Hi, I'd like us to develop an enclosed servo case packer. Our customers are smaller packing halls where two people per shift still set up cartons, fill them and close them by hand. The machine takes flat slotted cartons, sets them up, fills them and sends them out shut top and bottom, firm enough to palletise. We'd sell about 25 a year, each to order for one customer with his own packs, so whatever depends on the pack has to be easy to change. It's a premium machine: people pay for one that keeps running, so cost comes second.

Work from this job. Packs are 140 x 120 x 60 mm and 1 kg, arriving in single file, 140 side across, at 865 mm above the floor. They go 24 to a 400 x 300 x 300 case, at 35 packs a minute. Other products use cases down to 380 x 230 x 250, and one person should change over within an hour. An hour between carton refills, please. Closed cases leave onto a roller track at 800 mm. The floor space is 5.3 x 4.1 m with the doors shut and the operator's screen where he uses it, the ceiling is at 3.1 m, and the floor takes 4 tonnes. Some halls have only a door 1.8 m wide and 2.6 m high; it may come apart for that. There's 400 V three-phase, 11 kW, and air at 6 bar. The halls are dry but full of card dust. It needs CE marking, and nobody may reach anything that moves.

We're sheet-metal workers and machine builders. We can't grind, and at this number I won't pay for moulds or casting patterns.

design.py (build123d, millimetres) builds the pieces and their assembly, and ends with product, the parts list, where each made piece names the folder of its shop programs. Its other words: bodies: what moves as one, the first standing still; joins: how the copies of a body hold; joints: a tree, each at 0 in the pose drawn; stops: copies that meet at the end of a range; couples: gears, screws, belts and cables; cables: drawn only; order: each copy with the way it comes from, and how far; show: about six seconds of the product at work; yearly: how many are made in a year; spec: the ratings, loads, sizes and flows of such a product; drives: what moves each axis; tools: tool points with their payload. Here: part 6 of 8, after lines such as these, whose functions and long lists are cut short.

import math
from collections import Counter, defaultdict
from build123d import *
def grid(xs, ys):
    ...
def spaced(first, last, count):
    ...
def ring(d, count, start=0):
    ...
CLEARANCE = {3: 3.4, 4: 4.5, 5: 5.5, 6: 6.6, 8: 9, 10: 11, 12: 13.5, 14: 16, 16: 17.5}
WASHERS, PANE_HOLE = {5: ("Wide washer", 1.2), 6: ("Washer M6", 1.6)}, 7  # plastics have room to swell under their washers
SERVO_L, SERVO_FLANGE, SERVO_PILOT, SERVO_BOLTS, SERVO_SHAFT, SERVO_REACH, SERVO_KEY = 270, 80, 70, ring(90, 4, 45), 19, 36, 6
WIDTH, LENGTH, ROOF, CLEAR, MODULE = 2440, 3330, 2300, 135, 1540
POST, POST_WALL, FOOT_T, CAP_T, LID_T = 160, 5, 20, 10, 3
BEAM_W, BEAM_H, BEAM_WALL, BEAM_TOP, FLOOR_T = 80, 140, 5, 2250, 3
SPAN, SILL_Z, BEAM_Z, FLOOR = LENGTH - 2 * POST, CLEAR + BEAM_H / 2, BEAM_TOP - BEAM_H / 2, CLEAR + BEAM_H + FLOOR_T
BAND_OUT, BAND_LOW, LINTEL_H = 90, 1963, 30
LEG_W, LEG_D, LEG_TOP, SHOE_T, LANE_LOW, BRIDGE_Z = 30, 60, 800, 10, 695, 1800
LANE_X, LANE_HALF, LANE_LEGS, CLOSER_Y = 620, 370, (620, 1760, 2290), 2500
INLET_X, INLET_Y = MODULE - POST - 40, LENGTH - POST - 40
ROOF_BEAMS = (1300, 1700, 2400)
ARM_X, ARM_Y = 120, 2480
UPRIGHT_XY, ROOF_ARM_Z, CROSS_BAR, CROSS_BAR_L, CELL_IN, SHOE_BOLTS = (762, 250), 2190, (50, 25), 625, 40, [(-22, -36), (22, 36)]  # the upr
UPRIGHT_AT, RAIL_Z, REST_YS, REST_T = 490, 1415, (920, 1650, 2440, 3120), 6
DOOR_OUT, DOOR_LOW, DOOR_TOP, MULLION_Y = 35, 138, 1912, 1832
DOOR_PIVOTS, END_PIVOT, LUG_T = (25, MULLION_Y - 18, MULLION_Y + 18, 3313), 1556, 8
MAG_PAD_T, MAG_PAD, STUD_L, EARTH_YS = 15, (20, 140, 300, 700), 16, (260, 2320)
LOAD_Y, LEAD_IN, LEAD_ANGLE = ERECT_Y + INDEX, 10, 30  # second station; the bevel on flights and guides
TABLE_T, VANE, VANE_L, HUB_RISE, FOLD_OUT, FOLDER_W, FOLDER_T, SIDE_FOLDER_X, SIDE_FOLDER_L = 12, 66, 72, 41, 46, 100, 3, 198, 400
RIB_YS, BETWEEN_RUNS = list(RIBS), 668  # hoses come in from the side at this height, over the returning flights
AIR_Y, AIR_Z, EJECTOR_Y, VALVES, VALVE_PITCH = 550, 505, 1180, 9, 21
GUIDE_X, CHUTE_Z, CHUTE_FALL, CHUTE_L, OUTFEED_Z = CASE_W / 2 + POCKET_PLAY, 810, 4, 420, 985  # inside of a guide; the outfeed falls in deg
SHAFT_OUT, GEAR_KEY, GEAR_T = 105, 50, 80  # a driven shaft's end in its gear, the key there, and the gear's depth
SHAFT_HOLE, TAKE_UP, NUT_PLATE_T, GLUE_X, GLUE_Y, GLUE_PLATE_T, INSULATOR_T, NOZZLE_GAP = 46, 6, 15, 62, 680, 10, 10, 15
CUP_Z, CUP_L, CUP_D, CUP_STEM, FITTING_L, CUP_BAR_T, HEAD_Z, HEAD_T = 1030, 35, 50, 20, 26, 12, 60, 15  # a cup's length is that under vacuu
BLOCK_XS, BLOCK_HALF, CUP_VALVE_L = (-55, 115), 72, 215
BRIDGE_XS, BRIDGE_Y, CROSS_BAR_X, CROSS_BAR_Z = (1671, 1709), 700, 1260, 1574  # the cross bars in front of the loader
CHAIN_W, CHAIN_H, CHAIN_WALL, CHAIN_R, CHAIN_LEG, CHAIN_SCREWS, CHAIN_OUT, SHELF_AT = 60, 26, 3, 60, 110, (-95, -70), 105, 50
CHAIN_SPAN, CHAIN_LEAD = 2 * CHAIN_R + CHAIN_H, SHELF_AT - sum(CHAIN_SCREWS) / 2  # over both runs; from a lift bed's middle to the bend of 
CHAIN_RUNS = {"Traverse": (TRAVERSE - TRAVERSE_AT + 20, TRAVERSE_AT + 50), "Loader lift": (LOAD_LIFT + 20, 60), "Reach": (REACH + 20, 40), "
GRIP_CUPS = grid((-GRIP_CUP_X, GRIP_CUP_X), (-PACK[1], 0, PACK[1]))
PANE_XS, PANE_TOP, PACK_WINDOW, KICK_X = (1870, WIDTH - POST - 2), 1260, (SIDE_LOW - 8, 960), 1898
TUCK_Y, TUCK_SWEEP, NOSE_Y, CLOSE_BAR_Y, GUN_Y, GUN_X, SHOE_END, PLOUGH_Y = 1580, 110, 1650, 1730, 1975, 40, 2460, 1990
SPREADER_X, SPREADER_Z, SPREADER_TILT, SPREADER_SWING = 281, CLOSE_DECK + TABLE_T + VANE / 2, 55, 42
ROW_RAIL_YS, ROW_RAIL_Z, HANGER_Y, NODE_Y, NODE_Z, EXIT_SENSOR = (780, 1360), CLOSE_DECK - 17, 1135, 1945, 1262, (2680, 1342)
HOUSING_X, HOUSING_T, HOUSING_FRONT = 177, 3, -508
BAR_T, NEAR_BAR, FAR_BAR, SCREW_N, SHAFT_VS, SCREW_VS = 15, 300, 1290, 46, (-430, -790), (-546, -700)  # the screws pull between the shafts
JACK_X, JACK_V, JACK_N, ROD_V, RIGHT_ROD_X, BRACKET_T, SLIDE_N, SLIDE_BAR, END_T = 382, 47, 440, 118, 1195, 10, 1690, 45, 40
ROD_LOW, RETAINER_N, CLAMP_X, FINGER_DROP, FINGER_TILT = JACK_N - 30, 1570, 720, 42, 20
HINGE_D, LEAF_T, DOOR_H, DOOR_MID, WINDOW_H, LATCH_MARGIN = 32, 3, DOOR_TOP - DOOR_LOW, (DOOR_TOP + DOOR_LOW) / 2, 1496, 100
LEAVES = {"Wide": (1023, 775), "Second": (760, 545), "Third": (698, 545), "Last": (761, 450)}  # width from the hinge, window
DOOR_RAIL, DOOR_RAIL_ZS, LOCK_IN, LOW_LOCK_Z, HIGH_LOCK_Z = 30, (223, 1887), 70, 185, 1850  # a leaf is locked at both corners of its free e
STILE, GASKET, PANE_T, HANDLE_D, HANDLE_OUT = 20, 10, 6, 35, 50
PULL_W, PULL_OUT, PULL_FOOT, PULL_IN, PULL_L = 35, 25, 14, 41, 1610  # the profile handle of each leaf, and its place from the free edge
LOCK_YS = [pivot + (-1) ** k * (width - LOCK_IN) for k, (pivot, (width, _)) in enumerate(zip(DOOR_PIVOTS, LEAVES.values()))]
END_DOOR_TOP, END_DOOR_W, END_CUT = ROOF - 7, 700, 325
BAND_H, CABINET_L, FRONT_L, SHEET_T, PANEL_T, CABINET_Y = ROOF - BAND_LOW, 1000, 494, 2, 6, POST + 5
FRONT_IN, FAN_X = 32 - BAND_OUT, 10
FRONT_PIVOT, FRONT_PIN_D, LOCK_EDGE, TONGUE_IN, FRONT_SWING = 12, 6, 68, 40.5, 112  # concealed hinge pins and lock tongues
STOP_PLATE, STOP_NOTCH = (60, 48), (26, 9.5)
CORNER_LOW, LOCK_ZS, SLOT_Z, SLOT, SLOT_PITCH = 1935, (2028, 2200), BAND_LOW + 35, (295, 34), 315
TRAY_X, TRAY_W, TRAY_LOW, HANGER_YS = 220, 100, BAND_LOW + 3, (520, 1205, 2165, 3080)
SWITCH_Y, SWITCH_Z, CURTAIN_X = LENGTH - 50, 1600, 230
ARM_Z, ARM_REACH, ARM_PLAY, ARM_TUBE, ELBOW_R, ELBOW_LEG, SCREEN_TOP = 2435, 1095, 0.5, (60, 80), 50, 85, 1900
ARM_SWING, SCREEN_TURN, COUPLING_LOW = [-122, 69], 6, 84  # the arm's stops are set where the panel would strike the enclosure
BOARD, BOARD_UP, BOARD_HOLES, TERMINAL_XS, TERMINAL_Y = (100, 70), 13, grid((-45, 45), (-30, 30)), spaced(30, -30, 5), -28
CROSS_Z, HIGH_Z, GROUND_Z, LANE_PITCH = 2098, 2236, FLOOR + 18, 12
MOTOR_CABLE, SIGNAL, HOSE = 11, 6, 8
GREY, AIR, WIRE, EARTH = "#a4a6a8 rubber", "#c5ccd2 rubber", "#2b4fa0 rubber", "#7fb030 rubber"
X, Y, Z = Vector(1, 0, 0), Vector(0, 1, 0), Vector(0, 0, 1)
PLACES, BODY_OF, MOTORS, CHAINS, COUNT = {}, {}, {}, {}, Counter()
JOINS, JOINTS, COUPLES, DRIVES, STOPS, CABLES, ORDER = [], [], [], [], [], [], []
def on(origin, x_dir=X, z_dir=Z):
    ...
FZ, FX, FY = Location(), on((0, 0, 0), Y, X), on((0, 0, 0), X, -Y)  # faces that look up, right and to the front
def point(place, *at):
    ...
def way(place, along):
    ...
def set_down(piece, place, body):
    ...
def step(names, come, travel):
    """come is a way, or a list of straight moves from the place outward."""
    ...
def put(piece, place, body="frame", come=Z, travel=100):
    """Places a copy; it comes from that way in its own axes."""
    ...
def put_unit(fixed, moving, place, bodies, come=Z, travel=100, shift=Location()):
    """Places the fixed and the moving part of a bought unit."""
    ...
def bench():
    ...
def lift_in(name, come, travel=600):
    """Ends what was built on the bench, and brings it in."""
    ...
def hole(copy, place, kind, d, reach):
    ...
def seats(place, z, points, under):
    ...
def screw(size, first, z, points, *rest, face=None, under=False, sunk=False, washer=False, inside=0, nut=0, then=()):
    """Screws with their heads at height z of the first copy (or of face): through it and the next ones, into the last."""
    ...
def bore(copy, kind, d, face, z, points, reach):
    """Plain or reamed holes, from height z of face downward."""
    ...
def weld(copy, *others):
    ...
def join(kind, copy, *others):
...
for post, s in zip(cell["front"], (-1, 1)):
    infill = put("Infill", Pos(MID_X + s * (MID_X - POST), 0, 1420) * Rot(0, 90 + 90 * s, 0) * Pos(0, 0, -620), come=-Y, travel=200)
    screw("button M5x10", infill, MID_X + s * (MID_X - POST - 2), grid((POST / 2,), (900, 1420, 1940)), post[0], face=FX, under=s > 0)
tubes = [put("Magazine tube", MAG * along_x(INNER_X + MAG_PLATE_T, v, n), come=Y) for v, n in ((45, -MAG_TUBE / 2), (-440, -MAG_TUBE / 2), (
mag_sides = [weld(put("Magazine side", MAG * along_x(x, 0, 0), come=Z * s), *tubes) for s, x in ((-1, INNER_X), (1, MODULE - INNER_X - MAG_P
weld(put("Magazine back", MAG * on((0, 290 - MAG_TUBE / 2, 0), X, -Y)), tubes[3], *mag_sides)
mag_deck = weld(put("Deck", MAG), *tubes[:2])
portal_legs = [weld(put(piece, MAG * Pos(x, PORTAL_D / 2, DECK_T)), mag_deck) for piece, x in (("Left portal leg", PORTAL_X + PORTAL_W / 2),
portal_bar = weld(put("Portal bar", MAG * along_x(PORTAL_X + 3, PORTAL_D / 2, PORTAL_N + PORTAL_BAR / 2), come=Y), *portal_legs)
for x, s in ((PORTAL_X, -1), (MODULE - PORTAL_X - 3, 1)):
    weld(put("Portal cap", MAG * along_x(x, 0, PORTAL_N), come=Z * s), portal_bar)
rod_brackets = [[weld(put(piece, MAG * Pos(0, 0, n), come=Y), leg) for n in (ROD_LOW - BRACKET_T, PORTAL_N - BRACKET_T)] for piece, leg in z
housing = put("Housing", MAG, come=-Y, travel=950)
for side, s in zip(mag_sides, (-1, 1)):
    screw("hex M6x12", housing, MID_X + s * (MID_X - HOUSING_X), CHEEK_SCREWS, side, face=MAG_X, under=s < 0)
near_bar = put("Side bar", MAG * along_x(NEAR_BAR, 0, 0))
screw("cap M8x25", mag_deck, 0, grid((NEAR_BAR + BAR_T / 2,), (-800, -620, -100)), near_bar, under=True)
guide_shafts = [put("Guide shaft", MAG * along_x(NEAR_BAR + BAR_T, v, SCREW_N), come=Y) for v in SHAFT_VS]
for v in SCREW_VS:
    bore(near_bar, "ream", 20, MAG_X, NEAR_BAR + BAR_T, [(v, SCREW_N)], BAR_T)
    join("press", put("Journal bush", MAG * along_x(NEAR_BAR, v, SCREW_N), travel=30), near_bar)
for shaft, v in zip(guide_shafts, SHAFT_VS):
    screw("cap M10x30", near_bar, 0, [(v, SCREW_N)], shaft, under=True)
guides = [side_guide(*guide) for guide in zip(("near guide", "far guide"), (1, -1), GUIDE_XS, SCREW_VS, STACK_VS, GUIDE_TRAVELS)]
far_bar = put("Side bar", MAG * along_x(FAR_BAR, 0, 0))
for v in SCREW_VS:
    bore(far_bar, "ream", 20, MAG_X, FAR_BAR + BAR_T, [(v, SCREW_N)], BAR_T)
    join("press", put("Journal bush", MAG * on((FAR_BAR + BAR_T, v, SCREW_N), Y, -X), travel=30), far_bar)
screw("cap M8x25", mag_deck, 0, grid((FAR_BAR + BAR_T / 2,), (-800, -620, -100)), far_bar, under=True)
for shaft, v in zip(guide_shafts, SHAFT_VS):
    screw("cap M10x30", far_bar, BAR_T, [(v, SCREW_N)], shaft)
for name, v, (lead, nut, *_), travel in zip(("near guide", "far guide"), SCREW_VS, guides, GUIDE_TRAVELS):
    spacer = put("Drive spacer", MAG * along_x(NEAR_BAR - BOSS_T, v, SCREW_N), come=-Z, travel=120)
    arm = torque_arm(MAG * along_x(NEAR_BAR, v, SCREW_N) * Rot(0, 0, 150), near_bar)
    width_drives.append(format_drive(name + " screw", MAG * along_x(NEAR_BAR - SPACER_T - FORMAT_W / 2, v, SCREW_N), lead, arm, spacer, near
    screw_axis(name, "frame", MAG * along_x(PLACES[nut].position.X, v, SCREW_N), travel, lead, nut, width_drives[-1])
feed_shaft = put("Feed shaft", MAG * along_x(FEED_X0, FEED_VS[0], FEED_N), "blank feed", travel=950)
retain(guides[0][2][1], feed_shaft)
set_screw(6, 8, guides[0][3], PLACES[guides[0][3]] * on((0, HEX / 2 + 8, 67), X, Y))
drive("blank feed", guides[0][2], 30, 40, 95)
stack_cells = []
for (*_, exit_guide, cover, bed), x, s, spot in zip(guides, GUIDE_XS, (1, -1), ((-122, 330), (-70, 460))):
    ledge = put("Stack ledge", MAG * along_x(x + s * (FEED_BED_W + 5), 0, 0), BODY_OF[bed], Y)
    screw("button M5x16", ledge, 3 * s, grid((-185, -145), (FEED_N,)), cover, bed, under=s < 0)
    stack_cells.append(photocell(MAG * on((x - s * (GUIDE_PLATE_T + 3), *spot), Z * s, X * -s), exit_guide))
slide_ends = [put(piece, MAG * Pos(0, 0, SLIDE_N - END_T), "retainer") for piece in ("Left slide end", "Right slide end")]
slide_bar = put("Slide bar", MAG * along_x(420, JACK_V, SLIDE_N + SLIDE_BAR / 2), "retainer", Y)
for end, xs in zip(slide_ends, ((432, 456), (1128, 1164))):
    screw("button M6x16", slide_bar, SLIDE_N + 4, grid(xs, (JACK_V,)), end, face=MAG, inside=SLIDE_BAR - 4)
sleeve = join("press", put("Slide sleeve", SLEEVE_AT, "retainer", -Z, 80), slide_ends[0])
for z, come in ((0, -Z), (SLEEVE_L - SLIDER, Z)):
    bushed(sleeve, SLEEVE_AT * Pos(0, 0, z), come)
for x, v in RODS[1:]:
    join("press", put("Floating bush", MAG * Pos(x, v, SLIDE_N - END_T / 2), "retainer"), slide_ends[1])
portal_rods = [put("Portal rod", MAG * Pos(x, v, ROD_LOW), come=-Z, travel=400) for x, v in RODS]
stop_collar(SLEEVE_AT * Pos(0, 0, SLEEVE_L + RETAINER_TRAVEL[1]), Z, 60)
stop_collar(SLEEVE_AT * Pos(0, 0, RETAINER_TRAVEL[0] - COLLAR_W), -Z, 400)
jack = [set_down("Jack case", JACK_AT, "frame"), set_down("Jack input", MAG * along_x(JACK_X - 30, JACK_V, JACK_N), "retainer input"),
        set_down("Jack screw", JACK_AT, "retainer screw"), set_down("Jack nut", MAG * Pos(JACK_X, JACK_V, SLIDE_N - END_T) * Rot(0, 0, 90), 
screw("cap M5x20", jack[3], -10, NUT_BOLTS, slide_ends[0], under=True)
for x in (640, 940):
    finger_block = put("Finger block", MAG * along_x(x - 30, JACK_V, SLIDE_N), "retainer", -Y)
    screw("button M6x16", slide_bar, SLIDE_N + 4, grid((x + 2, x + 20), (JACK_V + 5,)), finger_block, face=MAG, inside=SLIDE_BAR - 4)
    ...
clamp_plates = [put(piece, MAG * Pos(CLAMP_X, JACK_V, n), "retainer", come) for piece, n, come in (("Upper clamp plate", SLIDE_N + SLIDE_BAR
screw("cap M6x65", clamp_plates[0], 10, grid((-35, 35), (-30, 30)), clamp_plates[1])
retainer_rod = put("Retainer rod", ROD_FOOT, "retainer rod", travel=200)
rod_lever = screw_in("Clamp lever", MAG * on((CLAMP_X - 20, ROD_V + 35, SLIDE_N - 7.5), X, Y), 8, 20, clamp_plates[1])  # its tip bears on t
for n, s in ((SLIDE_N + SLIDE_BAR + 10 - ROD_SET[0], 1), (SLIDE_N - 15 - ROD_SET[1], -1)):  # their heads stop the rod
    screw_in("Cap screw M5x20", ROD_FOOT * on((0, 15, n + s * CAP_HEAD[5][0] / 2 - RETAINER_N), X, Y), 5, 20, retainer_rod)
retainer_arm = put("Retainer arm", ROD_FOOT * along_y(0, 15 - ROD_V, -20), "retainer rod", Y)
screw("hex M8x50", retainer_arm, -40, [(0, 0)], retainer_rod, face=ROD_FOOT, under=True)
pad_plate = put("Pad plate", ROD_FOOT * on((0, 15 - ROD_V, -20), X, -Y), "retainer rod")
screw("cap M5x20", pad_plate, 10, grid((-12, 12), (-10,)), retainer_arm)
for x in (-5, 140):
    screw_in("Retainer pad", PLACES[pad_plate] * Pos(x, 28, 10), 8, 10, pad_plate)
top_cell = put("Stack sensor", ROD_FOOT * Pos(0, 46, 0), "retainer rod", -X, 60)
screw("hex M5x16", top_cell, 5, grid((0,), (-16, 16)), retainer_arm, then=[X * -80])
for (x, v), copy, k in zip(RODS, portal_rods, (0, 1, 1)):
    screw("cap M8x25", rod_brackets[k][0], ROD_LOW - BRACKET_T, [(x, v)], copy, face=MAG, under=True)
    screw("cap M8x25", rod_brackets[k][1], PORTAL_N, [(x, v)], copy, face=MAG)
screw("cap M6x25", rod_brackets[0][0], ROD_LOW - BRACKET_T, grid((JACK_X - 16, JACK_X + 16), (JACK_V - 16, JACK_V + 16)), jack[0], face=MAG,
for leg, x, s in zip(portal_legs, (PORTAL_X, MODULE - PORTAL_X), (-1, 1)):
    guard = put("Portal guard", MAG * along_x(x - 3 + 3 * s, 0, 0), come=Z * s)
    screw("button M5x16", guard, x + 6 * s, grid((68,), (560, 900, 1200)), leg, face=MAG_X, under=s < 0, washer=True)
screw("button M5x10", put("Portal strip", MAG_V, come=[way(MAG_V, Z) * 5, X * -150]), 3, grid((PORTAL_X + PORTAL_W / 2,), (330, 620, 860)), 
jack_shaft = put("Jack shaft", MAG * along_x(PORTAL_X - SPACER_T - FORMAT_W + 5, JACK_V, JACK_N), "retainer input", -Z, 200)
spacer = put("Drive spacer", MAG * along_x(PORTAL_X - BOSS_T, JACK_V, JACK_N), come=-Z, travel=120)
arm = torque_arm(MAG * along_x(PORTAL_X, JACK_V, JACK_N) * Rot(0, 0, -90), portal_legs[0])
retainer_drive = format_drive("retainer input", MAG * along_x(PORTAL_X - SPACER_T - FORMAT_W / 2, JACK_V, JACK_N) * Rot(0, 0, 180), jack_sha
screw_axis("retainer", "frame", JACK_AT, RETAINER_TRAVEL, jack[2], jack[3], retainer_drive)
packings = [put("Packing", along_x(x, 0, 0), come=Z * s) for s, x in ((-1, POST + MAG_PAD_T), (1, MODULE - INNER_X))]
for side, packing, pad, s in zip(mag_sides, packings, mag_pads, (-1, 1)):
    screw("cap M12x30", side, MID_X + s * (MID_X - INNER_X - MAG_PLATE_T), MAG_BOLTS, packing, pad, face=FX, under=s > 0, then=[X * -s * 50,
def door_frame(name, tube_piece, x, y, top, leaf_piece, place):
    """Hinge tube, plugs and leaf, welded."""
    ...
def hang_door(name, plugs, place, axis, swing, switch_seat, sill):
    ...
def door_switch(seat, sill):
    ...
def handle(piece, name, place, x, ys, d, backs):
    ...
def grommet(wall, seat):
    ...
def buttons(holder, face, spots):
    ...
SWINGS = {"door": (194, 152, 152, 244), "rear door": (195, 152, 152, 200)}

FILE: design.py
for side, module, title in zip(SIDES, (cell, wing), ("door", "rear door")):
    for k, (leaf_name, pivot) in enumerate(zip(LEAVES, DOOR_PIVOTS)):
        name, toward, width = f"{title} {k + 1}", Y * (1 - k % 2 * 2), LEAVES[leaf_name][0]
        place, middle = side * on((-DOOR_OUT, pivot, DOOR_MID), toward, X), sum(window_of(leaf_name)) / 2
        switch = door_switch(side * on((0, LOCK_YS[k], LOW_LOCK_Z), Y, -X), module["door sill"])
        door_switch(side * on((0, LOCK_YS[k], HIGH_LOCK_Z), Y, -X), module["lock brackets"][k])
        bench()
        leaf, plugs = door_frame(name, "Hinge tube", *tuple(place.position)[:2], DOOR_TOP, leaf_name + " leaf", place)
        stile_xs = [middle + s * (LEAVES[leaf_name][1] + 2 * GASKET + STILE) / 2 for s in (-1, 1)]
        stiles = [weld(put("Door stile", place * along_y(x, -WINDOW_H / 2 - 30, (LEAF_T + STILE) / 2), name, -Y), leaf) for x in stile_xs]
        for z in DOOR_RAIL_ZS:
            seat = place * along_x(HINGE_D / 2, way(place, Y).Z * (z - DOOR_MID), (LEAF_T + DOOR_RAIL) / 2)
            weld(put("Door rail" if k else "Wide door rail", seat, name, Y), leaf)
        size = leaf_name if leaf_name in ("Wide", "Last") else "Middle"
        join("glue", put(size + " gasket", place * Pos(middle, 0, LEAF_T / 2), name), leaf)
        pane = put(size + " pane", place * Pos(middle, 0, LEAF_T / 2 + STILE), name)
        for stile, x in zip(stiles, stile_xs):
            screw("button M5x16", pane, PANE_T, grid((x - middle,), (-700, 0, 700)), stile, washer=True)
        pull = put("Door handle", place * on((width - PULL_IN, 0, -LEAF_T / 2), -X, -Y), name, Y)
        screw("button M5x10", leaf, LEAF_T / 2, grid((width - PULL_IN - PULL_FOOT / 2,), spaced(-720, 720, 4)), pull)
        if k == 0:
            face = place * on((62, 188, -LEAF_T / 2), -X, -Z)
            parts = [set_down("Button strip", face, name), set_down("Strip cap", face, name), set_down("Strip cap", face * Rot(0, 0, 180), name)]
            step(parts, way(face, Z), 60)
            screw("button M5x10", leaf, -LEAF_T, grid((-22, 22), (-130, 130)), parts[0], face=face, under=True)
            bore(leaf, "plain", 12, face, 0, [(0, 100)], LEAF_T)
            lid_seats = seats(face, 28, grid((-26, 26), (-136, 136)), False)
            for seat in lid_seats:
                hole(parts[0], seat, "tap", 4, 8)
            step([set_down("Button screw M4x8", seat, name) for seat in lid_seats], way(face, Z), 15)
            buttons(parts[0], face * Pos(0, 0, 28), [("Stop button", 0, 110), *zip(("Blue button",) * 3 + ("Red button", "Dark button"), [0] * 5, spaced(-90, 66, 5))])
        lift_in(name, way(place, -Z), 300)
        hang_door(name, plugs, place, Y, SWINGS[title][k], switch, leaf)
END_DOOR = on((END_PIVOT, -DOOR_OUT, 0), -X, Y)
END_FACE = on((END_PIVOT, -DOOR_OUT, 0), X, -Y)
switch = door_switch(on((END_PIVOT + 250, 0, LOW_LOCK_Z), X, -Y), wing["end sill"])
END_LOCK = Pos(WIDTH + MODULE - END_PIVOT - 250, 0, BEAM_Z + SILL_Z - LOW_LOCK_Z)  # the beam over the door is a sill turned over
door_switch(END_LOCK * FY, switch_beam)
grommet(switch_beam, Pos(END_LOCK.position.X, BEAM_W / 2, BEAM_TOP - BEAM_H) * Rot(180, 0, 0))
grommet(wing["end sill"], Pos(END_PIVOT + 250, BEAM_W / 2, CLEAR + BEAM_H))
kick_plate, KICK_SCREWS = put("Kick plate", FY * Pos(0, 0, PANE_T)), grid((KICK_X + 30, KICK_X + 350), (175, 245))
screw("button M5x16", kick_plate, LEAF_T, KICK_SCREWS, infeed_pane, wing["end sill"])
bore(infeed_pane, "clear", PANE_HOLE, PLACES[kick_plate], LEAF_T, KICK_SCREWS, 16)
bench()
leaf, plugs = door_frame("end door", "End hinge tube", END_PIVOT, -DOOR_OUT, END_DOOR_TOP, "End leaf", END_FACE)
end_pane = join("glue", put("End pane", END_FACE * Pos(0, 0, -LEAF_T / 2 - PANE_T), "end door", -Z), leaf)
handle("End door handle", "end door", END_DOOR, -620, (1360, 2170), 25, [("Pane standoff", end_pane, LEAF_T / 2 + PANE_T), ("Handle standoff", leaf, LEAF_T / 2)])
lift_in("end door", -Y, 1600)
hang_door("end door", plugs, END_FACE * Pos(0, DOOR_MID, 0), -Y, 120, switch, leaf)

# ---- Cable tray, isolator, roof and rear guards ----
tray_hangers = [put("Tray hanger", Pos(0, y, 0), come=[X * 30, Z * -110, Y * 3300]) for y in HANGER_YS]
for hanger, y in zip(tray_hangers, HANGER_YS):
    screw("button M5x10", hanger, POST + 4, grid((y,), (BEAM_Z - 40, BEAM_Z + 15)), cell["cabinet beam"], face=FX, then=[X * 20, Z * -110, Y * 3300])
cable_tray = put("Cable tray", on((TRAY_X, LENGTH - POST - 50, TRAY_LOW), X, -Y), come=[Y * 3300])
for hanger, y in zip(tray_hangers, HANGER_YS):
    screw("button M4x8", cable_tray, TRAY_LOW + 1.5, grid((TRAY_X - TRAY_W / 4, TRAY_X + TRAY_W / 4), (y,)), hanger, face=FZ, then=[Z * 20, Y * 3300])
isolator = put("Isolator", on((MODULE - POST, SWITCH_Y, SWITCH_Z), -Y, -X), come=[X * -20, Y * 200])
screw("button M5x10", isolator, 3, grid((0,), (-57, 57)), cell["rear"][1][0], then=[Y * 200])
for piece, x, module, xs in (("Lane roof", 0, cell, (ARM_X, MODULE - BEAM_W / 2)), ("Feed roof", MODULE + 5, wing, (WIDTH - ARM_X, MODULE + BEAM_W / 2))):
    roof = put(piece, Pos(x, 0, BEAM_TOP))
    for beam, x in zip((module["cabinet beam"], module["beam"]), xs):
        screw("button M5x16", roof, BEAM_TOP + PANE_T, grid((x,), spaced(400, LENGTH - 400, 3)), beam, face=FZ, washer=True)
for piece, x, module in (("Outfeed guard", 0, cell), ("Rear guard", MODULE, wing)):
    bench()
    guard = put(piece, on((x, LENGTH + PANE_T, 0), X, -Y))
    if module is cell:
        rail = put("Guard rail", on((POST + 5, LENGTH - 10, RAIL_Z), Y, X), come=-X)
        screw("button M5x16", guard, 0, grid(spaced(POST + 40, MODULE - POST - 40, 4), (RAIL_Z,)), rail, under=True, washer=True)
        curtains = [put("Light curtain", on((LANE_X + s * CURTAIN_X, LENGTH, OUTFEED_Z), X, -Y)) for s in (-1, 1)]
        for curtain in curtains:
            screw("button M5x16", guard, -PANE_T, grid((0,), (-150, 150)), curtain, face=PLACES[curtain], under=True, washer=True)
    lift_in(piece, Y, 100)
    for post, *_ in module["rear"]:
        screw("button M5x16", guard, -LENGTH - PANE_T, grid((PLACES[post].position.X,), (300, 1200, 2100)), post, face=FY, under=True, washer=True)

# ---- Cabinets: supply, drives and controls on the door side; the far band carries cables and the braking resistor ----
PANELS = {"Supply panel": [("Earth bar", 390, 60), ("Mains filter", 265, 190), ("Breaker block", 80, 90), ("Contactor", -80, 90), ("Contactor", -170, 90), ("Power supply", -300, 130)],
          "Drive panel": [("Servo drive", x, 190) for x in spaced(390, -330, 9)],
          "Control panel": [("Motion controller", 260, 110), ("Safety controller", 70, 110), ("Contactor", -18, 90), ("Contactor", -78, 90), ("Drive hub", -245, 110), ("Circuit protector", -340, 110)]}
PANEL_Z, TERMINALS, cabinet_studs, front_studs, front_stops = 2152, {}, [], [None] * 6, []
LOCKED, TABBED = (1, 3), (2, 4)  # the fronts on the door side that open


def from_hinge(k, length):
    """The y of a place on a front, so far from its hinged edge."""
    return CABINET_Y + k * CABINET_L / 2 + 3 + (FRONT_L - length if k in TABBED else length)


def cabinet_door(side, k, cabinet, opens):
    """A locked front shuts on the tabs of the next one. A front that doesn't open has a pin at each edge."""
    y, name, freed = CABINET_Y + k * CABINET_L / 2 + 3, f"front {k + 1}" if opens else "frame", {}
    pivots = [side * Pos(FRONT_PIVOT - BAND_OUT, from_hinge(k, length), BAND_LOW + SHEET_T) for length in (FRONT_PIVOT, FRONT_L - FRONT_PIVOT)[:2 - opens]]
    for pivot in pivots:
        put("Washer M6", pivot, travel=20)
    bench()
    front = put("Locked front" if opens and k in LOCKED else "Cabinet front", side * on((0, y + FRONT_L, BAND_LOW), X, -Y), name)
    if side is SIDES[0]:
        front_studs[k] = weld(put("Earth stud", along_x(SHEET_T - BAND_OUT, from_hinge(k, 90), BAND_LOW + 50), name, travel=20), front)
    for n, z in enumerate(LOCK_ZS * opens):
        if k in LOCKED:
            seat, turning = on((-BAND_OUT, y + FRONT_L - LOCK_EDGE, z), Y * (1 - 2 * n), -X), f"{name} lock {n + 1}"
            unit = put_unit("Cabinet lock", "Lock barrel", seat, (name, turning), travel=50)
            put("Lock ring", seat * Pos(0, 0, -SHEET_T - 5), name, -Z, 50)
            screw("button M5x10", put("Lock tongue", seat, turning, -Z, 40), -TONGUE_IN - 3, [(0, 0)], unit[1], under=True)
            joint(turning, "hinge", name, seat * Pos(0, 0, -8), Z * (1 - 2 * n), range=[0, 90], holds_by=unit)
            freed[turning] = 90
        else:
            weld(put("Front stop", along_x(SHEET_T - BAND_OUT, y + 8, z), name), front)
            freed |= {f"front {k} lock {n + 1}": 90, f"front {k}": 90}
    lift_in(f"cabinet front {COUNT['Cabinet front'] + COUNT['Locked front']}", way(side, -X), 200)
    for pivot in pivots:
        for copy in (front, cabinet):
            bore(copy, "plain", FRONT_PIN_D + 0.4, pivot, BAND_H, [(0, 0)], BAND_H - 1)
        screw("cap M3x20", cabinet, -SHEET_T, [(0, 0)], put("Front pin", pivot, travel=BAND_H), face=pivot, under=True)
    if opens:
        joint(name, "hinge", "frame", pivots[0] * Pos(0, 0, BAND_H / 2), Z if k in LOCKED else -Z, range=[0, FRONT_SWING], after=freed)
        STOPS.append({"joint": name, "at": 0, "between": [front, front_stops[k]]})


for side, module in zip(SIDES, (cell, wing)):
    cabinets, keepers = [], []
    for k, (panel_piece, devices) in enumerate(PANELS.items()):
        y0 = CABINET_Y + k * CABINET_L
        face = side * on((BEAM_W - SHEET_T, y0 + CABINET_L / 2, PANEL_Z), -Y, -X)
        bench()
        cabinet = put("Cabinet", side * on((0, y0 + CABINET_L, BAND_LOW), X, -Y))
        cabinets.append(cabinet)
        for y in (0.25, 0.75):
            stop = side * on((FRONT_IN + SHEET_T - STOP_NOTCH[0] + STOP_PLATE[0] / 2, y0 + y * CABINET_L, ROOF - SHEET_T - STOP_PLATE[1] / 2), X, -Y)
            front_stops.append(weld(put("Front stop", stop, come=[Z * -40, way(side, -X) * 100]), cabinet))
        if module is cell and 2 * k + 1 in LOCKED:  # the tongues catch behind two screws in welded nuts
            keeper = Pos(TONGUE_IN - BAND_OUT - 3.2, from_hinge(2 * k + 1, FRONT_L - LOCK_EDGE), BAND_LOW)
            for piece, seat in (("Button screw M6x16", keeper * Rot(180, 0, 0)), ("Cap screw M6x65", keeper * Pos(0, 0, BAND_H))):
                hole(cabinet, seat, "clear", CLEARANCE[6], SHEET_T)
                weld(put("Nut M6", seat * Pos(0, 0, -SHEET_T) * Rot(180, 0, 0), travel=50), cabinet)
                keepers.append((piece, seat))
        if k != 1:
            weld(put("Cabinet end", side * on((0, y0 + (SHEET_T, CABINET_L)[k > 0], BAND_LOW), X, -Y), come=Z * (1 - k)), cabinet)
        if module is cell:
            cabinet_studs.append(earth_stud(Pos(-30, y0 + CABINET_L / 2, BAND_LOW + SHEET_T), cabinet))
            for n in (-1, 0, 1):
                join("press", put("Slot liner", along_x(BEAM_W, y0 + CABINET_L / 2 + n * SLOT_PITCH, SLOT_Z), travel=20), cabinet)
            fan = put("Cabinet fan", Pos(FAN_X, y0 + CABINET_L / 2, ROOF - SHEET_T), come=[Z * -45, X * -200])
            screw("cap M4x20", put("Vent cover", PLACES[fan] * Pos(0, 0, SHEET_T)), 4, grid((-52.5, 52.5), (-52.5, 52.5)), cabinet, fan, sunk=True)
        elif k == 1:
            join("press", put("Slot liner", side * along_x(BEAM_W, y0 + CABINET_L / 2, SLOT_Z), travel=20), cabinet)
        lift_in(f"cabinet {COUNT['Cabinet']}", way(side, -X), 300)
        fixings = grid((-465, 465), (-20, 75))
        if module is wing:
            screw("button M5x10", cabinet, 0, fixings, module["cabinet beam"], face=face)
            if k == 1:  # its heat stays away from the drives
                resistor = put("Braking resistor", face * Pos(0, 28, 0) * Rot(0, 0, 90), travel=200)
                screw("button M5x16", resistor, 4, grid((0,), (-102, 102)), cabinet, module["cabinet beam"])
        else:
            bench()
            panel = put(panel_piece, face)
            for piece, x, h in devices:
                device = put(piece, face * Pos(x, -8, PANEL_T), travel=200)
                TERMINALS[device] = point(PLACES[device], 12, -h / 2, 30)
                screw("button M5x10", device, 4, grid((0,), (-h / 2 - 7, h / 2 + 7)), panel)
            lift_in(panel_piece, [Z * -6, X * -10, Z * -29, X * -300])
            screw("button M5x16", panel, PANEL_T, fixings, cabinet, module["cabinet beam"])
            if panel_piece == "Control panel":
                BOARD_AT = face * Pos(-160, -8, PANEL_T + BOARD_UP)
                bench()
                board = put("Distributor board", BOARD_AT)
                spacers = [put("Board spacer", BOARD_AT * Pos(x, y, -BOARD_UP), come=-Z) for x, y in BOARD_HOLES]
                lift_in("board", -X, 200)
                step([set_down("Cap screw M3x20", seat, "frame") for seat in seats(BOARD_AT, 1.6, BOARD_HOLES, False)], -X, 25)
                bore(panel, "tap", 3, BOARD_AT, 0, BOARD_HOLES, 20)
    for k in (0, 2, 4, 5, 1, 3):
        cabinet_door(side, k, cabinets[k // 2], module is cell and k in LOCKED + TABBED)
    for piece, seat in keepers:
        put(piece, seat, come=[way(seat, Z) * (70 if "Cap" in piece else 18), X * -100])
    for (post, _, cap), y in zip(module["door posts"], (POST / 2, LENGTH - POST / 2)):
        bench()
        cover = put("Corner cover", side * Pos(-BAND_OUT / 2, y, CORNER_LOW + LID_T))
        weld(put("Corner floor", side * Pos(-BAND_OUT / 2, y, CORNER_LOW), come=-Z), cover)
        lid = weld(put("Corner lid", side * Pos(0, y, ROOF - LID_T)), cover)
        lift_in(f"corner {COUNT['Corner cover']}", way(side, -X), 200)
        screw("button M8x12", lid, LID_T, ring(80, 4, 45)[1:3], cap, face=side * Pos(POST / 2, y, ROOF - LID_T))

# ---- Screen arm ----
ARM_FOOT = Pos(ARM_X, ARM_Y, ROOF)
for copy in (arm_pad, cell["cabinet beam"]):
    bore(copy, "plain", 25, ARM_FOOT, 0, [(0, 0)], ROOF - BEAM_TOP + BEAM_H)

grommet(cell["cabinet beam"], ARM_FOOT * Pos(0, 0, BEAM_TOP - BEAM_H - ROOF) * Rot(180, 0, 0))
join("press", put("Conduit", ARM_FOOT * Rot(180, 0, 0), come=-Z, travel=200), arm_pad, cell["cabinet beam"])
swivel = put_unit("Swivel base", "Swivel head", ARM_FOOT, ("frame", "screen arm"), shift=Pos(0, 0, ARM_Z - ROOF) * Rot(0, 0, 180))
screw("cap M8x40", swivel[0], 16, grid((-24, 44), (-60, 60)), arm_pad)
boom = put("Arm boom", along_x(ARM_X - ARM_REACH + ELBOW_R, ARM_Y, ARM_Z), "screen arm", -Z)
bend = put("Arm elbow", Pos(ARM_X - ARM_REACH, ARM_Y, ARM_Z), "screen arm", -X)
drop = put("Arm drop", on((ARM_X - ARM_REACH, ARM_Y, SCREEN_TOP - 60), Y, Z), "screen arm", -Z)
DROP_END = on((ARM_X - ARM_REACH, ARM_Y, SCREEN_TOP), -Y)
coupling = put_unit("Coupling socket", "Coupling spigot", DROP_END, ("screen arm", "screen"), -Z, shift=Rot(0, 0, SCREEN_TURN))

SCREEN_AT = PLACES[coupling[1]] * Rot(90, 0, 0)
screen = join("glue", *put_unit("Screen housing", "Screen glass", SCREEN_AT, ("screen",) * 2, -Y))
SCREEN_KEYS = [("Stop button", 175, 0), *[("Panel key", x, 0) for x in spaced(-68, 68, 5)]]
buttons(screen, SCREEN_AT * Pos(0, -330, 88), SCREEN_KEYS)
for s in (-1, 1):
    for socket, tube, x, z, half in ((swivel[1], boom, ARM_X - 68, ARM_Z, 36), (bend, boom, ARM_X - ARM_REACH + 68, ARM_Z, 36), (bend, drop, ARM_X - ARM_REACH, ARM_Z - 68, 36), (coupling[0], drop, ARM_X - ARM_REACH, SCREEN_TOP - 42, 42)):
        screw("button M6x16" if half < 40 else "cap M6x25", socket, -ARM_Y + s * half, [(x, z)], tube, face=FY, under=s < 0)
    screw("cap M6x25", screen, 42 * s, [(-COUPLING_LOW - 22, 0)], coupling[1], face=SCREEN_AT * FX, under=s < 0)
joint("screen arm", "hinge", "frame", ARM_FOOT * Pos(0, 0, 35), range=ARM_SWING, holds_by=swivel)
joint("screen", "hinge", "screen arm", DROP_END * Pos(0, 0, 10 - COUPLING_LOW), range=[-150, 150], holds_by=coupling)


# ---- Cables and hoses ----
LANES = (TRAY_X + LANE_PITCH * (k % 7 - 3) for k in range(99))  # tied in bundles over the tray
SAFETY_TERMINALS, HUB_TERMINALS = iter(spaced(-38, 62, 22)), iter(spaced(-12, 32, 5))


def from_cabinet(device, shift, *moves):
    return square(TERMINALS[device] + Y * shift, "z", SLOT_Z, "x", next(LANES), *moves)


def from_controller(k, *moves):
    return from_cabinet("Motion controller-1", 8 * k - 105, *moves)


def from_safety(*moves):
    return from_cabinet("Safety controller-1", next(SAFETY_TERMINALS), *moves)


def from_hub(*moves):
    return from_cabinet("Drive hub-1", next(HUB_TERMINALS), *moves)


def servo_plug(name):
    return plug(MOTORS[name], (18, SERVO_FLANGE / 2 + 20, 18 - SERVO_L), Y, 46)


def angle_plug(name):
    return plug(MOTORS[name], (200, -60, -60), -Y, 60)


def bevel_plug(name):
    return plug(MOTORS[name], (-50, -160, -GEAR_T / 2), -Y)


def format_plug(name, length=235):
    return plug(MOTORS[name], (-94, 33 - length, 14), -X, 24)


def cell_plug(copy):
    return plug(copy, (0, -12, 8), -Y, 25)


def down_mullion(k):
    return "y", MULLION_Y - 20 + LANE_PITCH * k, "x", 92, "z", GROUND_Z + 30 + LANE_PITCH * k


def across(k):
    return "y", ROOF_BEAMS[1] - 50 - LANE_PITCH * k, "z", CROSS_Z


def into_chain(title, side, out=0):
    """Where a cable enters an energy chain, so far from its middle."""
    return point(CHAINS[title][0], 10 - CHAIN_RUNS[title][0] - out, CHAIN_H / 2, side)


def out_of_chain(title, side):
    return point(CHAINS[title][0], -CHAIN_LEG, CHAIN_SPAN - CHAIN_H / 2, side)


def round_bend(title, side):
    place, _, body = CHAINS[title]
    return body, CHAIN_R, *[point(place, *c, side) for c in ((0, CHAIN_H / 2), (CHAIN_R, CHAIN_H / 2), (CHAIN_R, CHAIN_SPAN - CHAIN_H / 2), (10 - CHAIN_LEG, CHAIN_SPAN - CHAIN_H / 2))]


def to_picker(k, start):
    """Gives the runs up to the reach chain's moving end."""
    side, lead = 13 * k - 20, into_chain("Reach", 13 * k - 20, 70)
    corners = square(start[-1], "y", ROOF_BEAMS[0] - 130 - LANE_PITCH * k, "z", HIGH_Z, "x", REACH_CHAIN_X + 85 + LANE_PITCH * k, "y", lead.Y, "z", lead.Z, "x", lead.X)
    return ("frame", *start[:-1], *corners, into_chain("Reach", side)), round_bend("Reach", side)


def to_picker_head(k, start):
    """Gives the runs up to the lift chain's moving end."""
    side, out = 15 * (k - 2), out_of_chain("Reach", 13 * k - 20)
    lead = into_chain("Picker lift", side, 70)
    return *to_picker(k, start), ("picker reach", *square(out, "y", out.Y - 50, "x", 975 + 12 * k, "z", 1790, "y", lead.Y, "z", lead.Z, "x", lead.X), into_chain("Picker lift", side)), round_bend("Picker lift", side)


def to_loader(k, start):
    side = 24 * k - 12
    lead = into_chain("Traverse", side, 85 + 15 * k)
    return ("frame", *start[:-1], *square(start[-1], *across(k), "x", lead.X, "z", lead.Z, "y", lead.Y), into_chain("Traverse", side)), round_bend("Traverse", side)


def to_magazine(k, source):
    """Down behind the corner post, and in under the deck."""
    x = 215 + 8 * k
    return [*source("y", POST + 15 + 8 * k, "x", 110, "z", 620, "x", x, "y", 60), point(MAG, x, 300, -120)]


def on_magazine(start, *moves):
    return [point(MAG, *corner) for corner in square(start, *moves)[1:]]


# Mains and air come up through the floor at the back
cable(16, ("frame", *square((INLET_X, LENGTH + 150, 8), "y", INLET_Y, "z", 1330, "y", SWITCH_Y, "z", SWITCH_Z - 50)))
cable(16, ("frame", *plugged(square((INLET_X, SWITCH_Y, SWITCH_Z + 50), "z", SLOT_Z, "x", TRAY_X + 38), "yx", (TERMINALS["Mains filter-1"] - Z, TERMINALS["Mains filter-1"]))))
cable(16, ("frame", *plugged(square((INLET_X - 60, LENGTH + 150, 8), "y", INLET_Y, "z", 375, "x", 400, "z", 310, "x", 130), "yzx", plug(air_unit, (-122, 0, 38), -X, 90))), finish=AIR)

# Inside the cabinets
DRIVE_CHAIN = [(f"Servo drive-{k}", f"Servo drive-{k + 1}") for k in range(1, 9)]
POWER_LINKS = [("Mains filter-1", "Breaker block-1"), ("Breaker block-1", "Contactor-1"), ("Contactor-1", "Contactor-2"), ("Breaker block-1", "Power supply-1"), ("Contactor-2", "Servo drive-1"), *DRIVE_CHAIN,
               ("Power supply-1", "Circuit protector-1"), ("Circuit protector-1", "Motion controller-1"), ("Circuit protector-1", "Servo drive-9"), ("Circuit protector-1", "Contactor-3"), ("Contactor-3", "Contactor-4"), ("Contactor-4", "Drive hub-1")]
SIGNAL_LINKS = [*DRIVE_CHAIN, ("Servo drive-9", "Motion controller-1"), ("Motion controller-1", "Drive hub-1"),
                *[("Safety controller-1", device) for device in ("Servo drive-8", "Motion controller-1", *[f"Contactor-{k}" for k in range(1, 5)])]]
for d, finish, links in ((9, "black rubber", POWER_LINKS), (SIGNAL, GREY, SIGNAL_LINKS), (SIGNAL, EARTH, [("Earth bar-1", "Mains filter-1")])):
    for k, (a, b) in enumerate(links):
        start, end = TERMINALS[a] + Vector(4 * d - 22, 22, 0), TERMINALS[b] + Vector(4 * d - 22, -4, 0)
        cable(d, ("frame", *square(start, "z", 2012 - 10 * (k % 4), "y", end.Y), end), finish=finish)
lead, end = plug(resistor, (-40, 0, 25), -X, 30)
cable(9, ("frame", *plugged(from_cabinet("Servo drive-8", 16, *across(6), "x", WIDTH - 130, "z", SLOT_Z, "x", lead.X), "y", (lead, end))), finish="black rubber")
for k, stud in enumerate(cabinet_studs):  # earth wires
    tip = point(PLACES[stud], 0, 0, STUD_L)
    cable(4, ("frame", *square(TERMINALS["Earth bar-1"] + Y * (8 + 6 * k), "z", 2010 + 5 * k, "x", tip.X, "y", tip.Y), tip), finish=EARTH)
    for front_stud in front_studs[2 * k:2 * k + 2]:
        cable(4, ("frame", *square(tip, "z", tip.Z + 14, "y", PLACES[front_stud].position.Y)), (BODY_OF[front_stud], *plug(front_stud, (0, 0, STUD_L), Z, 20)), finish=EARTH)
cable(SIGNAL, ("frame", *plugged(square(TERMINALS["Earth bar-1"] + Y * (EARTH_YS[0] - TERMINALS["Earth bar-1"].Y), "z", SLOT_Z), "x", plug(frame_studs[0], (0, 0, STUD_L), Z))), finish=EARTH)
cable(SIGNAL, ("frame", *plugged(from_cabinet("Earth bar-1", -12, "y", EARTH_YS[1], "z", 2045), "x", plug(frame_studs[1], (0, 0, STUD_L), Z))), finish=EARTH)
BOARD_IN, *BOARD_OUT = (point(BOARD_AT, x, TERMINAL_Y - 5, 6) for x in TERMINAL_XS)
for start, end in ((TERMINALS["Circuit protector-1"], BOARD_IN), (TERMINALS["Motion controller-1"] + Y * 120, BOARD_OUT[0]), (TERMINALS["Safety controller-1"] + Y * 35, BOARD_OUT[1])):
    cable(4, ("frame", *square((end.X, start.Y, start.Z), "z", 2020, "y", end.Y), end), finish=WIRE)
for k, pole in grid(range(3), (-2.5, 2.5)):
    fan_y = CABINET_Y + (k + 0.5) * CABINET_L
    cable(2, ("frame", *square(BOARD_OUT[2] + Y * pole, "z", 2060, "x", -72 - 4 * k, "z", 2240 + pole, "y", fan_y + 90, "z", 2246, "x", pole - 30, "z", 2286, "y", fan_y + 60)), finish=WIRE)

# Picker: the lift's servo cable goes through the reach chain; the opener's, and the vacuum, through both chains
cable(MOTOR_CABLE, ("frame", *plugged(from_cabinet("Servo drive-1", 0, "y", ROOF_BEAMS[0] - 170, "z", HIGH_Z), "xy", servo_plug("picker reach"))))
cable(MOTOR_CABLE, *to_picker(0, from_cabinet("Servo drive-2", 0)), ("picker reach", *plugged(square(out_of_chain("Reach", -20), "y", 700, "x", 970, "z", 1770), "yx", angle_plug("picker lift"))))
cable(MOTOR_CABLE, *to_picker_head(1, from_cabinet("Servo drive-3", 0)),
      ("picker lift", *square(out_of_chain("Picker lift", -15), "z", 1420, "y", 750, "x", 960, "z", 1330)), ("picker pitch", *angle_plug("opener")))
VACUUM_INS = [plug(manifold, (0, 22, 17), Y, 60) for manifold in (picker_manifold, loader_manifold)]
VACUUM_OUTS = [square(point(PLACES[ejector], 32, 45, 15), "z", point(PLACES[ejector], 0, 45, 0).Z - 40, "x", 110 + 12 * k, "y", MULLION_Y - 45, "z", SLOT_Z - 14, "x", TRAY_X + 12 * k) for k, ejector in enumerate(ejectors)]
cable(HOSE, *to_picker_head(2, VACUUM_OUTS[0]), ("picker lift", *plugged(square(out_of_chain("Picker lift", 0), "z", 1450), "xy", VACUUM_INS[0])), finish=AIR)
VALVE_PORTS = [point(PLACES[valves], VALVE_PITCH * ((VALVES - 1) / 2 - k), -62, 18) for k in range(VALVES)]
cable(HOSE, *to_picker_head(3, square(VALVE_PORTS[8], "z", 460, "x", 134, "y", MULLION_Y - 45, "z", SLOT_Z - 14, "x", TRAY_X + 24)),
      ("picker lift", *square(out_of_chain("Picker lift", 15), "z", 1470, "y", 783, "z", 1260)), ("picker width", *plug(pitch_unit[0], (VANE / 2, 0, 0), X)), finish=AIR)
for k, fitting in enumerate(picker_cups):
    cable(SIGNAL, ("picker lift", *square(point(PLACES[picker_manifold], 15, 9 * k - 14, 25), "y", 650, "x", 740)), ("picker pitch", *plug(fitting, (0, 0, FITTING_L), Z, 110)), finish=AIR)
for k, fitting in enumerate(opener_cups):
    cable(SIGNAL, ("picker lift", *square(point(PLACES[picker_manifold], 8, -14 + 9 * k, 34), "x", 760, "y", 748, "x", 935 + 10 * k, "z", 1220)),
          ("picker pitch", *square((935 + 10 * k, 780, CUP_Z + 100), "z", CUP_Z + 12, "y", 700)),
          ("opener", *plugged([(875, 380, CUP_Z)], "y", plug(fitting, (0, 0, FITTING_L), Z, 32))), finish=AIR)

# Loader: the lift's servo cable goes through the level chain, the vacuum through both
cable(MOTOR_CABLE, ("frame", *plugged(from_cabinet("Servo drive-4", 0), "xyz", servo_plug("loader traverse"))))
cable(MOTOR_CABLE, *to_loader(0, from_cabinet("Servo drive-5", 0)), ("loader traverse", *plugged(square(out_of_chain("Traverse", -12), "x", LOADER_X - 40), "yxz", servo_plug("loader lift"))))
lead = into_chain("Loader lift", 0, 50)
cable(HOSE, *to_loader(1, VACUUM_OUTS[1]), ("loader traverse", *square(out_of_chain("Traverse", 12), "x", lead.X - 55, "y", lead.Y, "z", lead.Z, "x", lead.X), into_chain("Loader lift", 0)), round_bend("Loader lift", 0),
      ("loader lift", *plugged(square(out_of_chain("Loader lift", 0), "z", 1840, "y", LOAD_Y + 180), "xz", VACUUM_INS[1])), finish=AIR)
for (x, y), fitting in zip(GRIP_CUPS, loader_cups):
    ends = plug(fitting, (0, 0, CUP_VALVE_L), Z, 40)
    cable(SIGNAL, ("loader lift", *plugged([point(PLACES[loader_manifold], -x / 8, y / 10, 34)], "zyx", ends)), finish=AIR)

# Belts, closer and glue
for k, name in enumerate(("infeed", "grouping")):
    cable(MOTOR_CABLE, ("frame", *plugged(from_cabinet(f"Servo drive-{6 + k}", 0, *across(2 + k), "x", bevel_plug(name)[1].X, "z", GROUND_Z + 12 * k), "y", bevel_plug(name))))
for k, name in enumerate(TRANSPORTS):
    cable(MOTOR_CABLE, ("frame", *plugged(from_cabinet(f"Servo drive-{8 + k}", 0, *down_mullion(-k)), "yx", bevel_plug(name))))
cable(SIGNAL, ("frame", *plugged(from_hub("y", 2560), "xyz", format_plug("closer"))))
cable(SIGNAL, ("frame", *plugged(from_controller(6, *across(4), "x", BRIDGE.position.X, "z", GROUND_Z + 20, "y", BRIDGE_Y + 25, "z", CROSS_BAR_Z - 41.5, "x", 1900), "yx", cell_plug(product_cell))))
cable(SIGNAL, ("frame", *plugged(from_controller(7, *across(4), "x", 2188, "z", 960), "yx", cell_plug(group_cell))))
cable(4, ("frame", *plugged(from_safety("y", ROOF_BEAMS[2] - 65, "z", CROSS_Z, "x", 2060), "z", plug(melter, (60, -280, 300), -Y, 85))))
cable(4, ("frame", *plugged(from_safety(*down_mullion(7)[:-1], 648), "yx", plug(air_unit, (-95, 75, 38), Y))))
cable(MOTOR_CABLE, ("frame", *plugged(from_cabinet("Breaker block-1", 60, "y", ROOF_BEAMS[2] - 50, "z", CROSS_Z, "x", 2100), "z", plug(melter, (100, -280, 300), -Y, 70))))
for k, gun in enumerate(glue_guns):  # a heated hose also carries the leads of its head's heater and sensor; the valve has a lead of its own
    x = PLACES[gun].position.X
    cable(22, ("frame", *square(point(PLACES[melter], -170, -240 + 40 * k, 380), "x", 1300, "y", 1850 - 40 * k, "z", 1560 + 30 * k, "x", 1000)),
          ("closer", *plugged([(x, 1830, 1440)], "z", plug(gun, (0, -45, -50), -Y, 100))), finish=AIR)
    cable(4, ("frame", *from_controller(13 + k, "y", GUN_Y + 45 + 8 * k, "z", SLOT_Z, "x", 300, "z", 1600)), ("closer", *plugged([(x, GUN_Y + 45, 1420)], "z", plug(gun, (0, 25, -20), Y, 20))))
cable(22, ("frame", *plugged(square(point(PLACES[melter], -170, -160, 382), "x", 1150, "y", GLUE_Y), "z", plug(glue_head, (GLUE_X + 25, 0, BETWEEN_RUNS - PLACES[glue_head].position.Z - 6), X))), finish=AIR)
cable(4, ("frame", *plugged(from_controller(15, *down_mullion(6)[:-1], BETWEEN_RUNS + 12, "y", 1690, "x", 235, "y", GLUE_Y + 20, "z", BETWEEN_RUNS - 6), "x", plug(glue_head, (-GLUE_X - 25, 20, BETWEEN_RUNS - PLACES[glue_head].position.Z - 6), -X))))

# Valves, ejectors and their hoses
for k, (copy, at) in enumerate(((valves, (0, 56, 18)), (air_unit, (-62, 75, 38)))):
    cable(SIGNAL, ("frame", *plugged(from_controller(8 + k, *down_mullion(1 + k)[:-1], 660 + 12 * k), "yx", plug(copy, at, Y))))
for k, ejector in enumerate(ejectors):
    cable(SIGNAL, ("frame", *plugged(from_controller(10 + k, *down_mullion(3 + k)[:-1], PLACES[ejector].position.Z), "y", plug(ejector, (-40, 0, 36), Z))))
    cable(HOSE, ("frame", *plugged(square(point(PLACES[air_unit], 122, 10 * k, 38), "y", AIR_Y - 180, "x", 100 - 10 * k, "z", PLACES[ejector].position.Z), "y", plug(ejector, (-10, 0, 36), Z))), finish=AIR)
cable(12, ("frame", *plugged(square(point(PLACES[air_unit], 122, -15, 38), "y", AIR_Y - 195, "x", 75, "z", 570, "y", 1470), "x", plug(valves, (99, 0, 18), X, 41))), finish=AIR)
cable(SIGNAL, ("frame", *from_controller(12, "y", NODE_Y, "x", 170, "z", 1560)), ("closer", *plug(closer_node, (0, 24, 22), Y, 80)))
cable(4, ("closer", *plugged(square(point(PLACES[closer_node], 9, -46, 20), "z", 1190, "y", HANGER_Y + 60, "z", 1150), "yx", cell_plug(case_cell))))
cable(4, ("frame", *plugged(from_controller(16, "y", CLOSER_Y + 40, "x", 150, "z", 1700), "xzy", cell_plug(flap_cell))))
cable(4, ("frame", *plugged(from_controller(17, "y", UPRIGHT_XY[1] + 45, "z", ROOF_ARM_Z), "xy", cell_plug(blank_cell))))
for k, name in enumerate((*END_FOLDERS, *SIDE_FOLDERS)):  # they rise outside the lane, and go in between the two runs of the belts
    if name == "rear folder":  # behind the tail shaft
        end = point(PLACES[MOTORS[name]], 0, 0, -VANE_L) - Y * 18
        inside = square((LANE_X - LANE_HALF - 15, 160, BETWEEN_RUNS), "x", end.X - 50, "y", end.Y, "z", end.Z, "x", end.X)
    else:
        end = point(PLACES[MOTORS[name]], 0, 0, -37) - Z * VANE / 2 + Y * {"front folder": -22, "near folder": -8, "far folder": 8}[name]
        inside = square((LANE_X - LANE_HALF - 15, end.Y, BETWEEN_RUNS), "x", end.X, "z", end.Z)
    cable(HOSE, ("frame", *square(VALVE_PORTS[k], "z", 300 + 10 * k, "x", 300, "y", inside[0][1], "z", 480, "x", inside[0][0]), *inside), finish=AIR)
    if name == "front folder":
        bore(table, "plain", 16, FZ, LANE_LOW, [(end.X, end.Y)], TABLE_T)
for k, (name, at, out, rise) in enumerate((("near spreader", (0, 0, -VANE_L), -Z, 0), ("tucker", (0, 0, -VANE_L), -Z, 90), ("press", (-56, 0, 190), -X, 0))):
    lead, end = plug(MOTORS[name], at, out)
    y = MULLION_Y + 60 + 10 * k
    cable(HOSE, ("frame", *square(VALVE_PORTS[5 + k], "z", 440 - 10 * k, "x", 100, "y", y, "z", 1500, "x", 160)), ("closer", *plugged([(250, y, lead.Z + rise)], "xyz" if k else "yx", (lead, end))), finish=AIR)
cable(HOSE, ("frame", *square(VALVE_PORTS[4], "z", 340, "x", LANE_X + LANE_HALF + 90, "y", LOAD_Y - 260, "z", 1150)), ("far spreader width", *plugged([(1020, LOAD_Y - 200, SPREADER_Z)], "x", plug(MOTORS["far spreader"], (0, 0, -VANE_L), -Z))), finish=AIR)
for cell_copy in muting_cells:
    cable(4, ("frame", *plugged(from_safety("y", LENGTH - 130, "x", 200, "z", 660), "yxz", cell_plug(cell_copy))))

# Magazine
for k, (name, v) in enumerate(zip(("near guide", "far guide"), SCREW_VS)):
    lead, end = format_plug(name)
    cable(SIGNAL, ("frame", *to_magazine(k, from_hub), *on_magazine((215 + 8 * k, 300, -120), "y", -200 - 10 * k, "z", -156, "x", 330 + 8 * k, "y", v - 118), lead, end))
grommet(housing, MAG_V * Pos(334, -156, -HOUSING_FRONT))
lead, end = format_plug("retainer")
cable(SIGNAL, ("frame", *to_magazine(2, from_hub), *on_magazine((231, 300, -120), "y", JACK_V + 122, "x", 300, "z", JACK_N + 160), lead, end))
cable(SIGNAL, ("frame", *to_magazine(3, from_hub), *on_magazine((239, 300, -120), "y", -300, "z", 200)), ("near guide", *format_plug("blank feed", 450)))
cable(SIGNAL, ("frame", *to_magazine(4, from_safety), *on_magazine((247, 300, -120), "y", -200, "z", 200)), ("near guide", *cell_plug(stack_cells[0])))
cable(SIGNAL, ("frame", *to_magazine(6, from_safety), *on_magazine((263, 300, -120), "y", -100, "x", 1325, "y", 110, "z", 200, "y", -200)), ("far guide", *cell_plug(stack_cells[1])))
cable(SIGNAL, ("frame", *to_magazine(5, lambda *moves: from_controller(5, *moves)), *on_magazine((255, 300, -120), "y", 155, "x", 425, "z", 700)), ("retainer", point(MAG, 425, 155, SLIDE_N - 20), *on_magazine((425, 155, 0), "z", SLIDE_N + 20, "y", 100, "x", 620, "y", 213, "z", RETAINER_N + 54), *plug(top_cell, (-30, 49, 54), -X, 25)))

# Stop circuit: door locks, the lower ones through sill and mullion; button strips and screen
for k, (side, module) in enumerate(zip(SIDES, (cell, wing))):
    bore(module["door sill"], "plain", 20, side, CLEAR + BEAM_H, [(30, MULLION_Y)], BEAM_WALL)
    grommet(module["mullion"], side * FX * Pos(MULLION_Y, 1890, 60))
    over = [(), ("y", ROOF_BEAMS[2] + 50, "z", CROSS_Z, "x", WIDTH - 130, "z", SLOT_Z)][k]
    for lock_y, (x, y) in zip(LOCK_YS, ring(8, 4, 45)):
        inside = [point(side, *c) for c in square((0, lock_y, LOW_LOCK_Z), "x", 30 + x, "y", MULLION_Y + y, "z", 1890 + x, "x", 130)][::-1]
        cable(4, ("frame", *from_safety(*over, "y", inside[0].Y, *("x", inside[0].X) * (1 - k)), *inside))
    for a, b in zip(LOCK_YS, LOCK_YS[1:]):  # the upper locks are chained
        cable(4, ("frame", *[point(side, *c) for c in square((0, a + 2.5, HIGH_LOCK_Z), "x", 72, "y", b - 2.5, "x", 0)]))
    inside = [point(side, *c) for c in square((0, LOCK_YS[-1] + 2.5, HIGH_LOCK_Z), "x", 130)][::-1]
    cable(4, ("frame", *from_safety(*over, "y", inside[0].Y, *("x", inside[0].X) * (1 - k)), *inside))
    strip = square((-DOOR_OUT - LEAF_T / 2, DOOR_PIVOTS[0] + 62, DOOR_MID + 288), "x", -14, "z", 1800)
    lead = [point(side, *c) for c in square((-14, POST + 10, HIGH_LOCK_Z), "y", POST + 50, "x", 130)][::-1]
    cable(SIGNAL, ("frame", *from_safety(*over, "y", lead[0].Y, *("x", lead[0].X) * (1 - k)), *lead), (("door 1", "rear door 1")[k], *[point(side, *c) for c in strip[::-1]]))
cable(4, ("frame", *from_safety(*across(5), "x", END_PIVOT + 250, "y", 1570, "x", MODULE + 90, "z", GROUND_Z + 10, "y", 200, "x", END_PIVOT + 250, "y", BEAM_W / 2, "z", LOW_LOCK_Z, "y", 0)))
cable(4, ("frame", *from_safety(*across(5), "x", END_LOCK.position.X, "z", 2160, "y", 220, "z", 2060, "y", BEAM_W / 2, "z", END_LOCK.position.Z, "y", 0)))
for curtain in curtains:
    cable(4, ("frame", *plugged(from_safety("y", LENGTH - 120), "xz", plug(curtain, (0, 150, 30), Z))))
cable(10, ("frame", *square(TERMINALS["Motion controller-1"] + Y * (ARM_Y - TERMINALS["Motion controller-1"].Y), "z", SLOT_Z, "x", ARM_X, "z", ROOF)),
      ("screen arm", *square((ARM_X, ARM_Y, ROOF + 40), "z", ARM_Z, "x", ARM_X - ARM_REACH, "z", SCREEN_TOP - 152)))
for x in [key_x + pole for _, key_x, _ in SCREEN_KEYS for pole in (-4, 4)]:
    cable(2, ("screen", *[point(SCREEN_AT, *c) for c in ((x / 40, -150, 0), (x / 40, -150, 58), (x / 40, -180, 58), (x, -290, 58), (x, -330, 58), (x, -330, 70))]), finish=WIRE)


if __name__ == "__main__":
    assembly = Compound(children=[
        *copies("Servo", make_servo()),  # Servo
        *copies("Servo shaft", make_servo_shaft()),  # Servo shaft
        *copies("Angle servo", make_angle_servo()),  # Angle servo
        *copies("Angle servo shaft", make_angle_servo_shaft()),  # Angle servo shaft
        *copies("Rail block", make_rail_block()),  # Rail block
        *copies("Buffer", make_buffer()),  # Buffer
        *copies("Drive pulley", make_drive_pulley()),  # Drive pulley
        *copies("Idler pulley", make_idler_pulley()),  # Idler pulley
        *copies("Idler sleeve", make_idler_sleeve()),  # Idler sleeve
        *copies("Belt clamp", make_belt_clamp()),  # Belt clamp
        *copies("Post", make_post()),  # Post
        *copies("Rear post", make_rear_post()),  # Rear post
        *copies("Foot plate", make_foot_plate()),  # Foot plate
        *copies("Post cap", make_post_cap()),  # Post cap
        *copies("Door sill", make_door_sill()),  # Door sill
        *copies("Cabinet beam", make_cabinet_beam()),  # Cabinet beam
        *copies("Joint beam", make_joint_beam()),  # Joint beam
        *copies("Long end beam", make_long_end_beam()),  # Long end beam
        *copies("Short end beam", make_short_end_beam()),  # Short end beam
        *copies("Long cross sill", make_long_cross_sill()),  # Long cross sill
        *copies("Short cross sill", make_short_cross_sill()),  # Short cross sill
        *copies("Roof beam", make_roof_beam()),  # Roof beam
        *copies("Lane floor", make_lane_floor()),  # Lane floor
        *copies("Feed floor", make_feed_floor()),  # Feed floor
        *copies("Mullion", make_mullion()),  # Mullion
        *copies("Side rail", make_side_rail()),  # Side rail
        *copies("Rail plate", make_rail_plate()),  # Rail plate
        *copies("Door rest", make_door_rest()),  # Door rest
        *copies("Melter pad", make_melter_pad()),  # Melter pad
        *copies("Lintel", make_lintel()),  # Lintel
        *copies("Lane leg", make_lane_leg()),  # Lane leg
        *copies("Leg shoe", make_leg_shoe()),  # Leg shoe
        *copies("Closer post", make_closer_post()),  # Closer post
        *copies("Closer bridge", make_closer_bridge()),  # Closer bridge
        *copies("Loader column", make_loader_column()),  # Loader column
        *copies("Picker stub", make_picker_stub()),  # Picker stub
        *copies("Picker pad", make_picker_pad()),  # Picker pad
        *copies("Tie rod", make_tie_rod()),  # Tie rod
        *copies("Arm pad", make_arm_pad()),  # Arm pad
        *copies("Long lug", make_long_lug()),  # Long lug
        *copies("Short lug", make_short_lug()),  # Short lug
        *copies("Hinge bush", make_hinge_bush()),  # Hinge bush
        *copies("Magazine pad", make_magazine_pad()),  # Magazine pad
        *copies("Earth stud", make_earth_stud()),  # Earth stud
        *copies("Nut M12", make_nut_m12()),  # Nut M12
        *copies("Foot base", make_foot_base()),  # Foot base
        *copies("Foot stem", make_foot_stem()),  # Foot stem
        *copies("Lock nut", make_lock_nut()),  # Lock nut
        *copies("Lane beam", make_lane_beam()),  # Lane beam
        *copies("Nut plate", make_nut_plate()),  # Nut plate
        *copies("Tension block", make_tension_block()),  # Tension block
        *copies("Nut M6", make_nut_m6()),  # Nut M6
        *copies("Outfeed plate", make_outfeed_plate()),  # Outfeed plate
        *copies("Wheel rail", make_wheel_rail()),  # Wheel rail
        *copies("Lane rib", make_lane_rib()),  # Lane rib
        *copies("Slotted rib", make_slotted_rib()),  # Slotted rib
        *copies("Strip post", make_strip_post()),  # Strip post
        *copies("Rail bearer", make_rail_bearer()),  # Rail bearer
        *copies("Folder tie", make_folder_tie()),  # Folder tie
        *copies("Flap rail", make_flap_rail()),  # Flap rail
        *copies("Saddle", make_saddle()),  # Saddle
        *copies("Bottom shoe", make_bottom_shoe()),  # Bottom shoe
        *copies("Wear strip", make_wear_strip()),  # Wear strip
        *copies("Skid", make_skid()),  # Skid
        *copies("Skid bar", make_skid_bar()),  # Skid bar
        *copies("Glue plate", make_glue_plate()),  # Glue plate
        *copies("Bottom glue head", make_bottom_glue_head()),  # Bottom glue head
        *copies("Gun insulator", make_gun_insulator()),  # Gun insulator

        *copies("Head shaft", make_head_shaft()),  # Head shaft
        *copies("Key", make_key()),  # Key
        *copies("Transport wheel", make_transport_wheel()),  # Transport wheel
        *copies("Link pulley", make_link_pulley()),  # Link pulley
        *copies("Link belt", make_link_belt()),  # Link belt
        *copies("Double wheel", make_double_wheel()),  # Double wheel
        *copies("Double wheel sleeve", make_double_wheel_sleeve()),  # Double wheel sleeve
        *copies("Transport belt", make_transport_belt()),  # Transport belt
        *copies("Belt profile", make_belt_profile()),  # Belt profile
        *copies("Flight", make_flight()),  # Flight
        *copies("Bearing housing", make_bearing_housing()),  # Bearing housing
        *copies("Bearing ring", make_bearing_ring()),  # Bearing ring
        *copies("Bevel gear", make_bevel_gear()),  # Bevel gear
        *copies("Bevel motor", make_bevel_motor()),  # Bevel motor
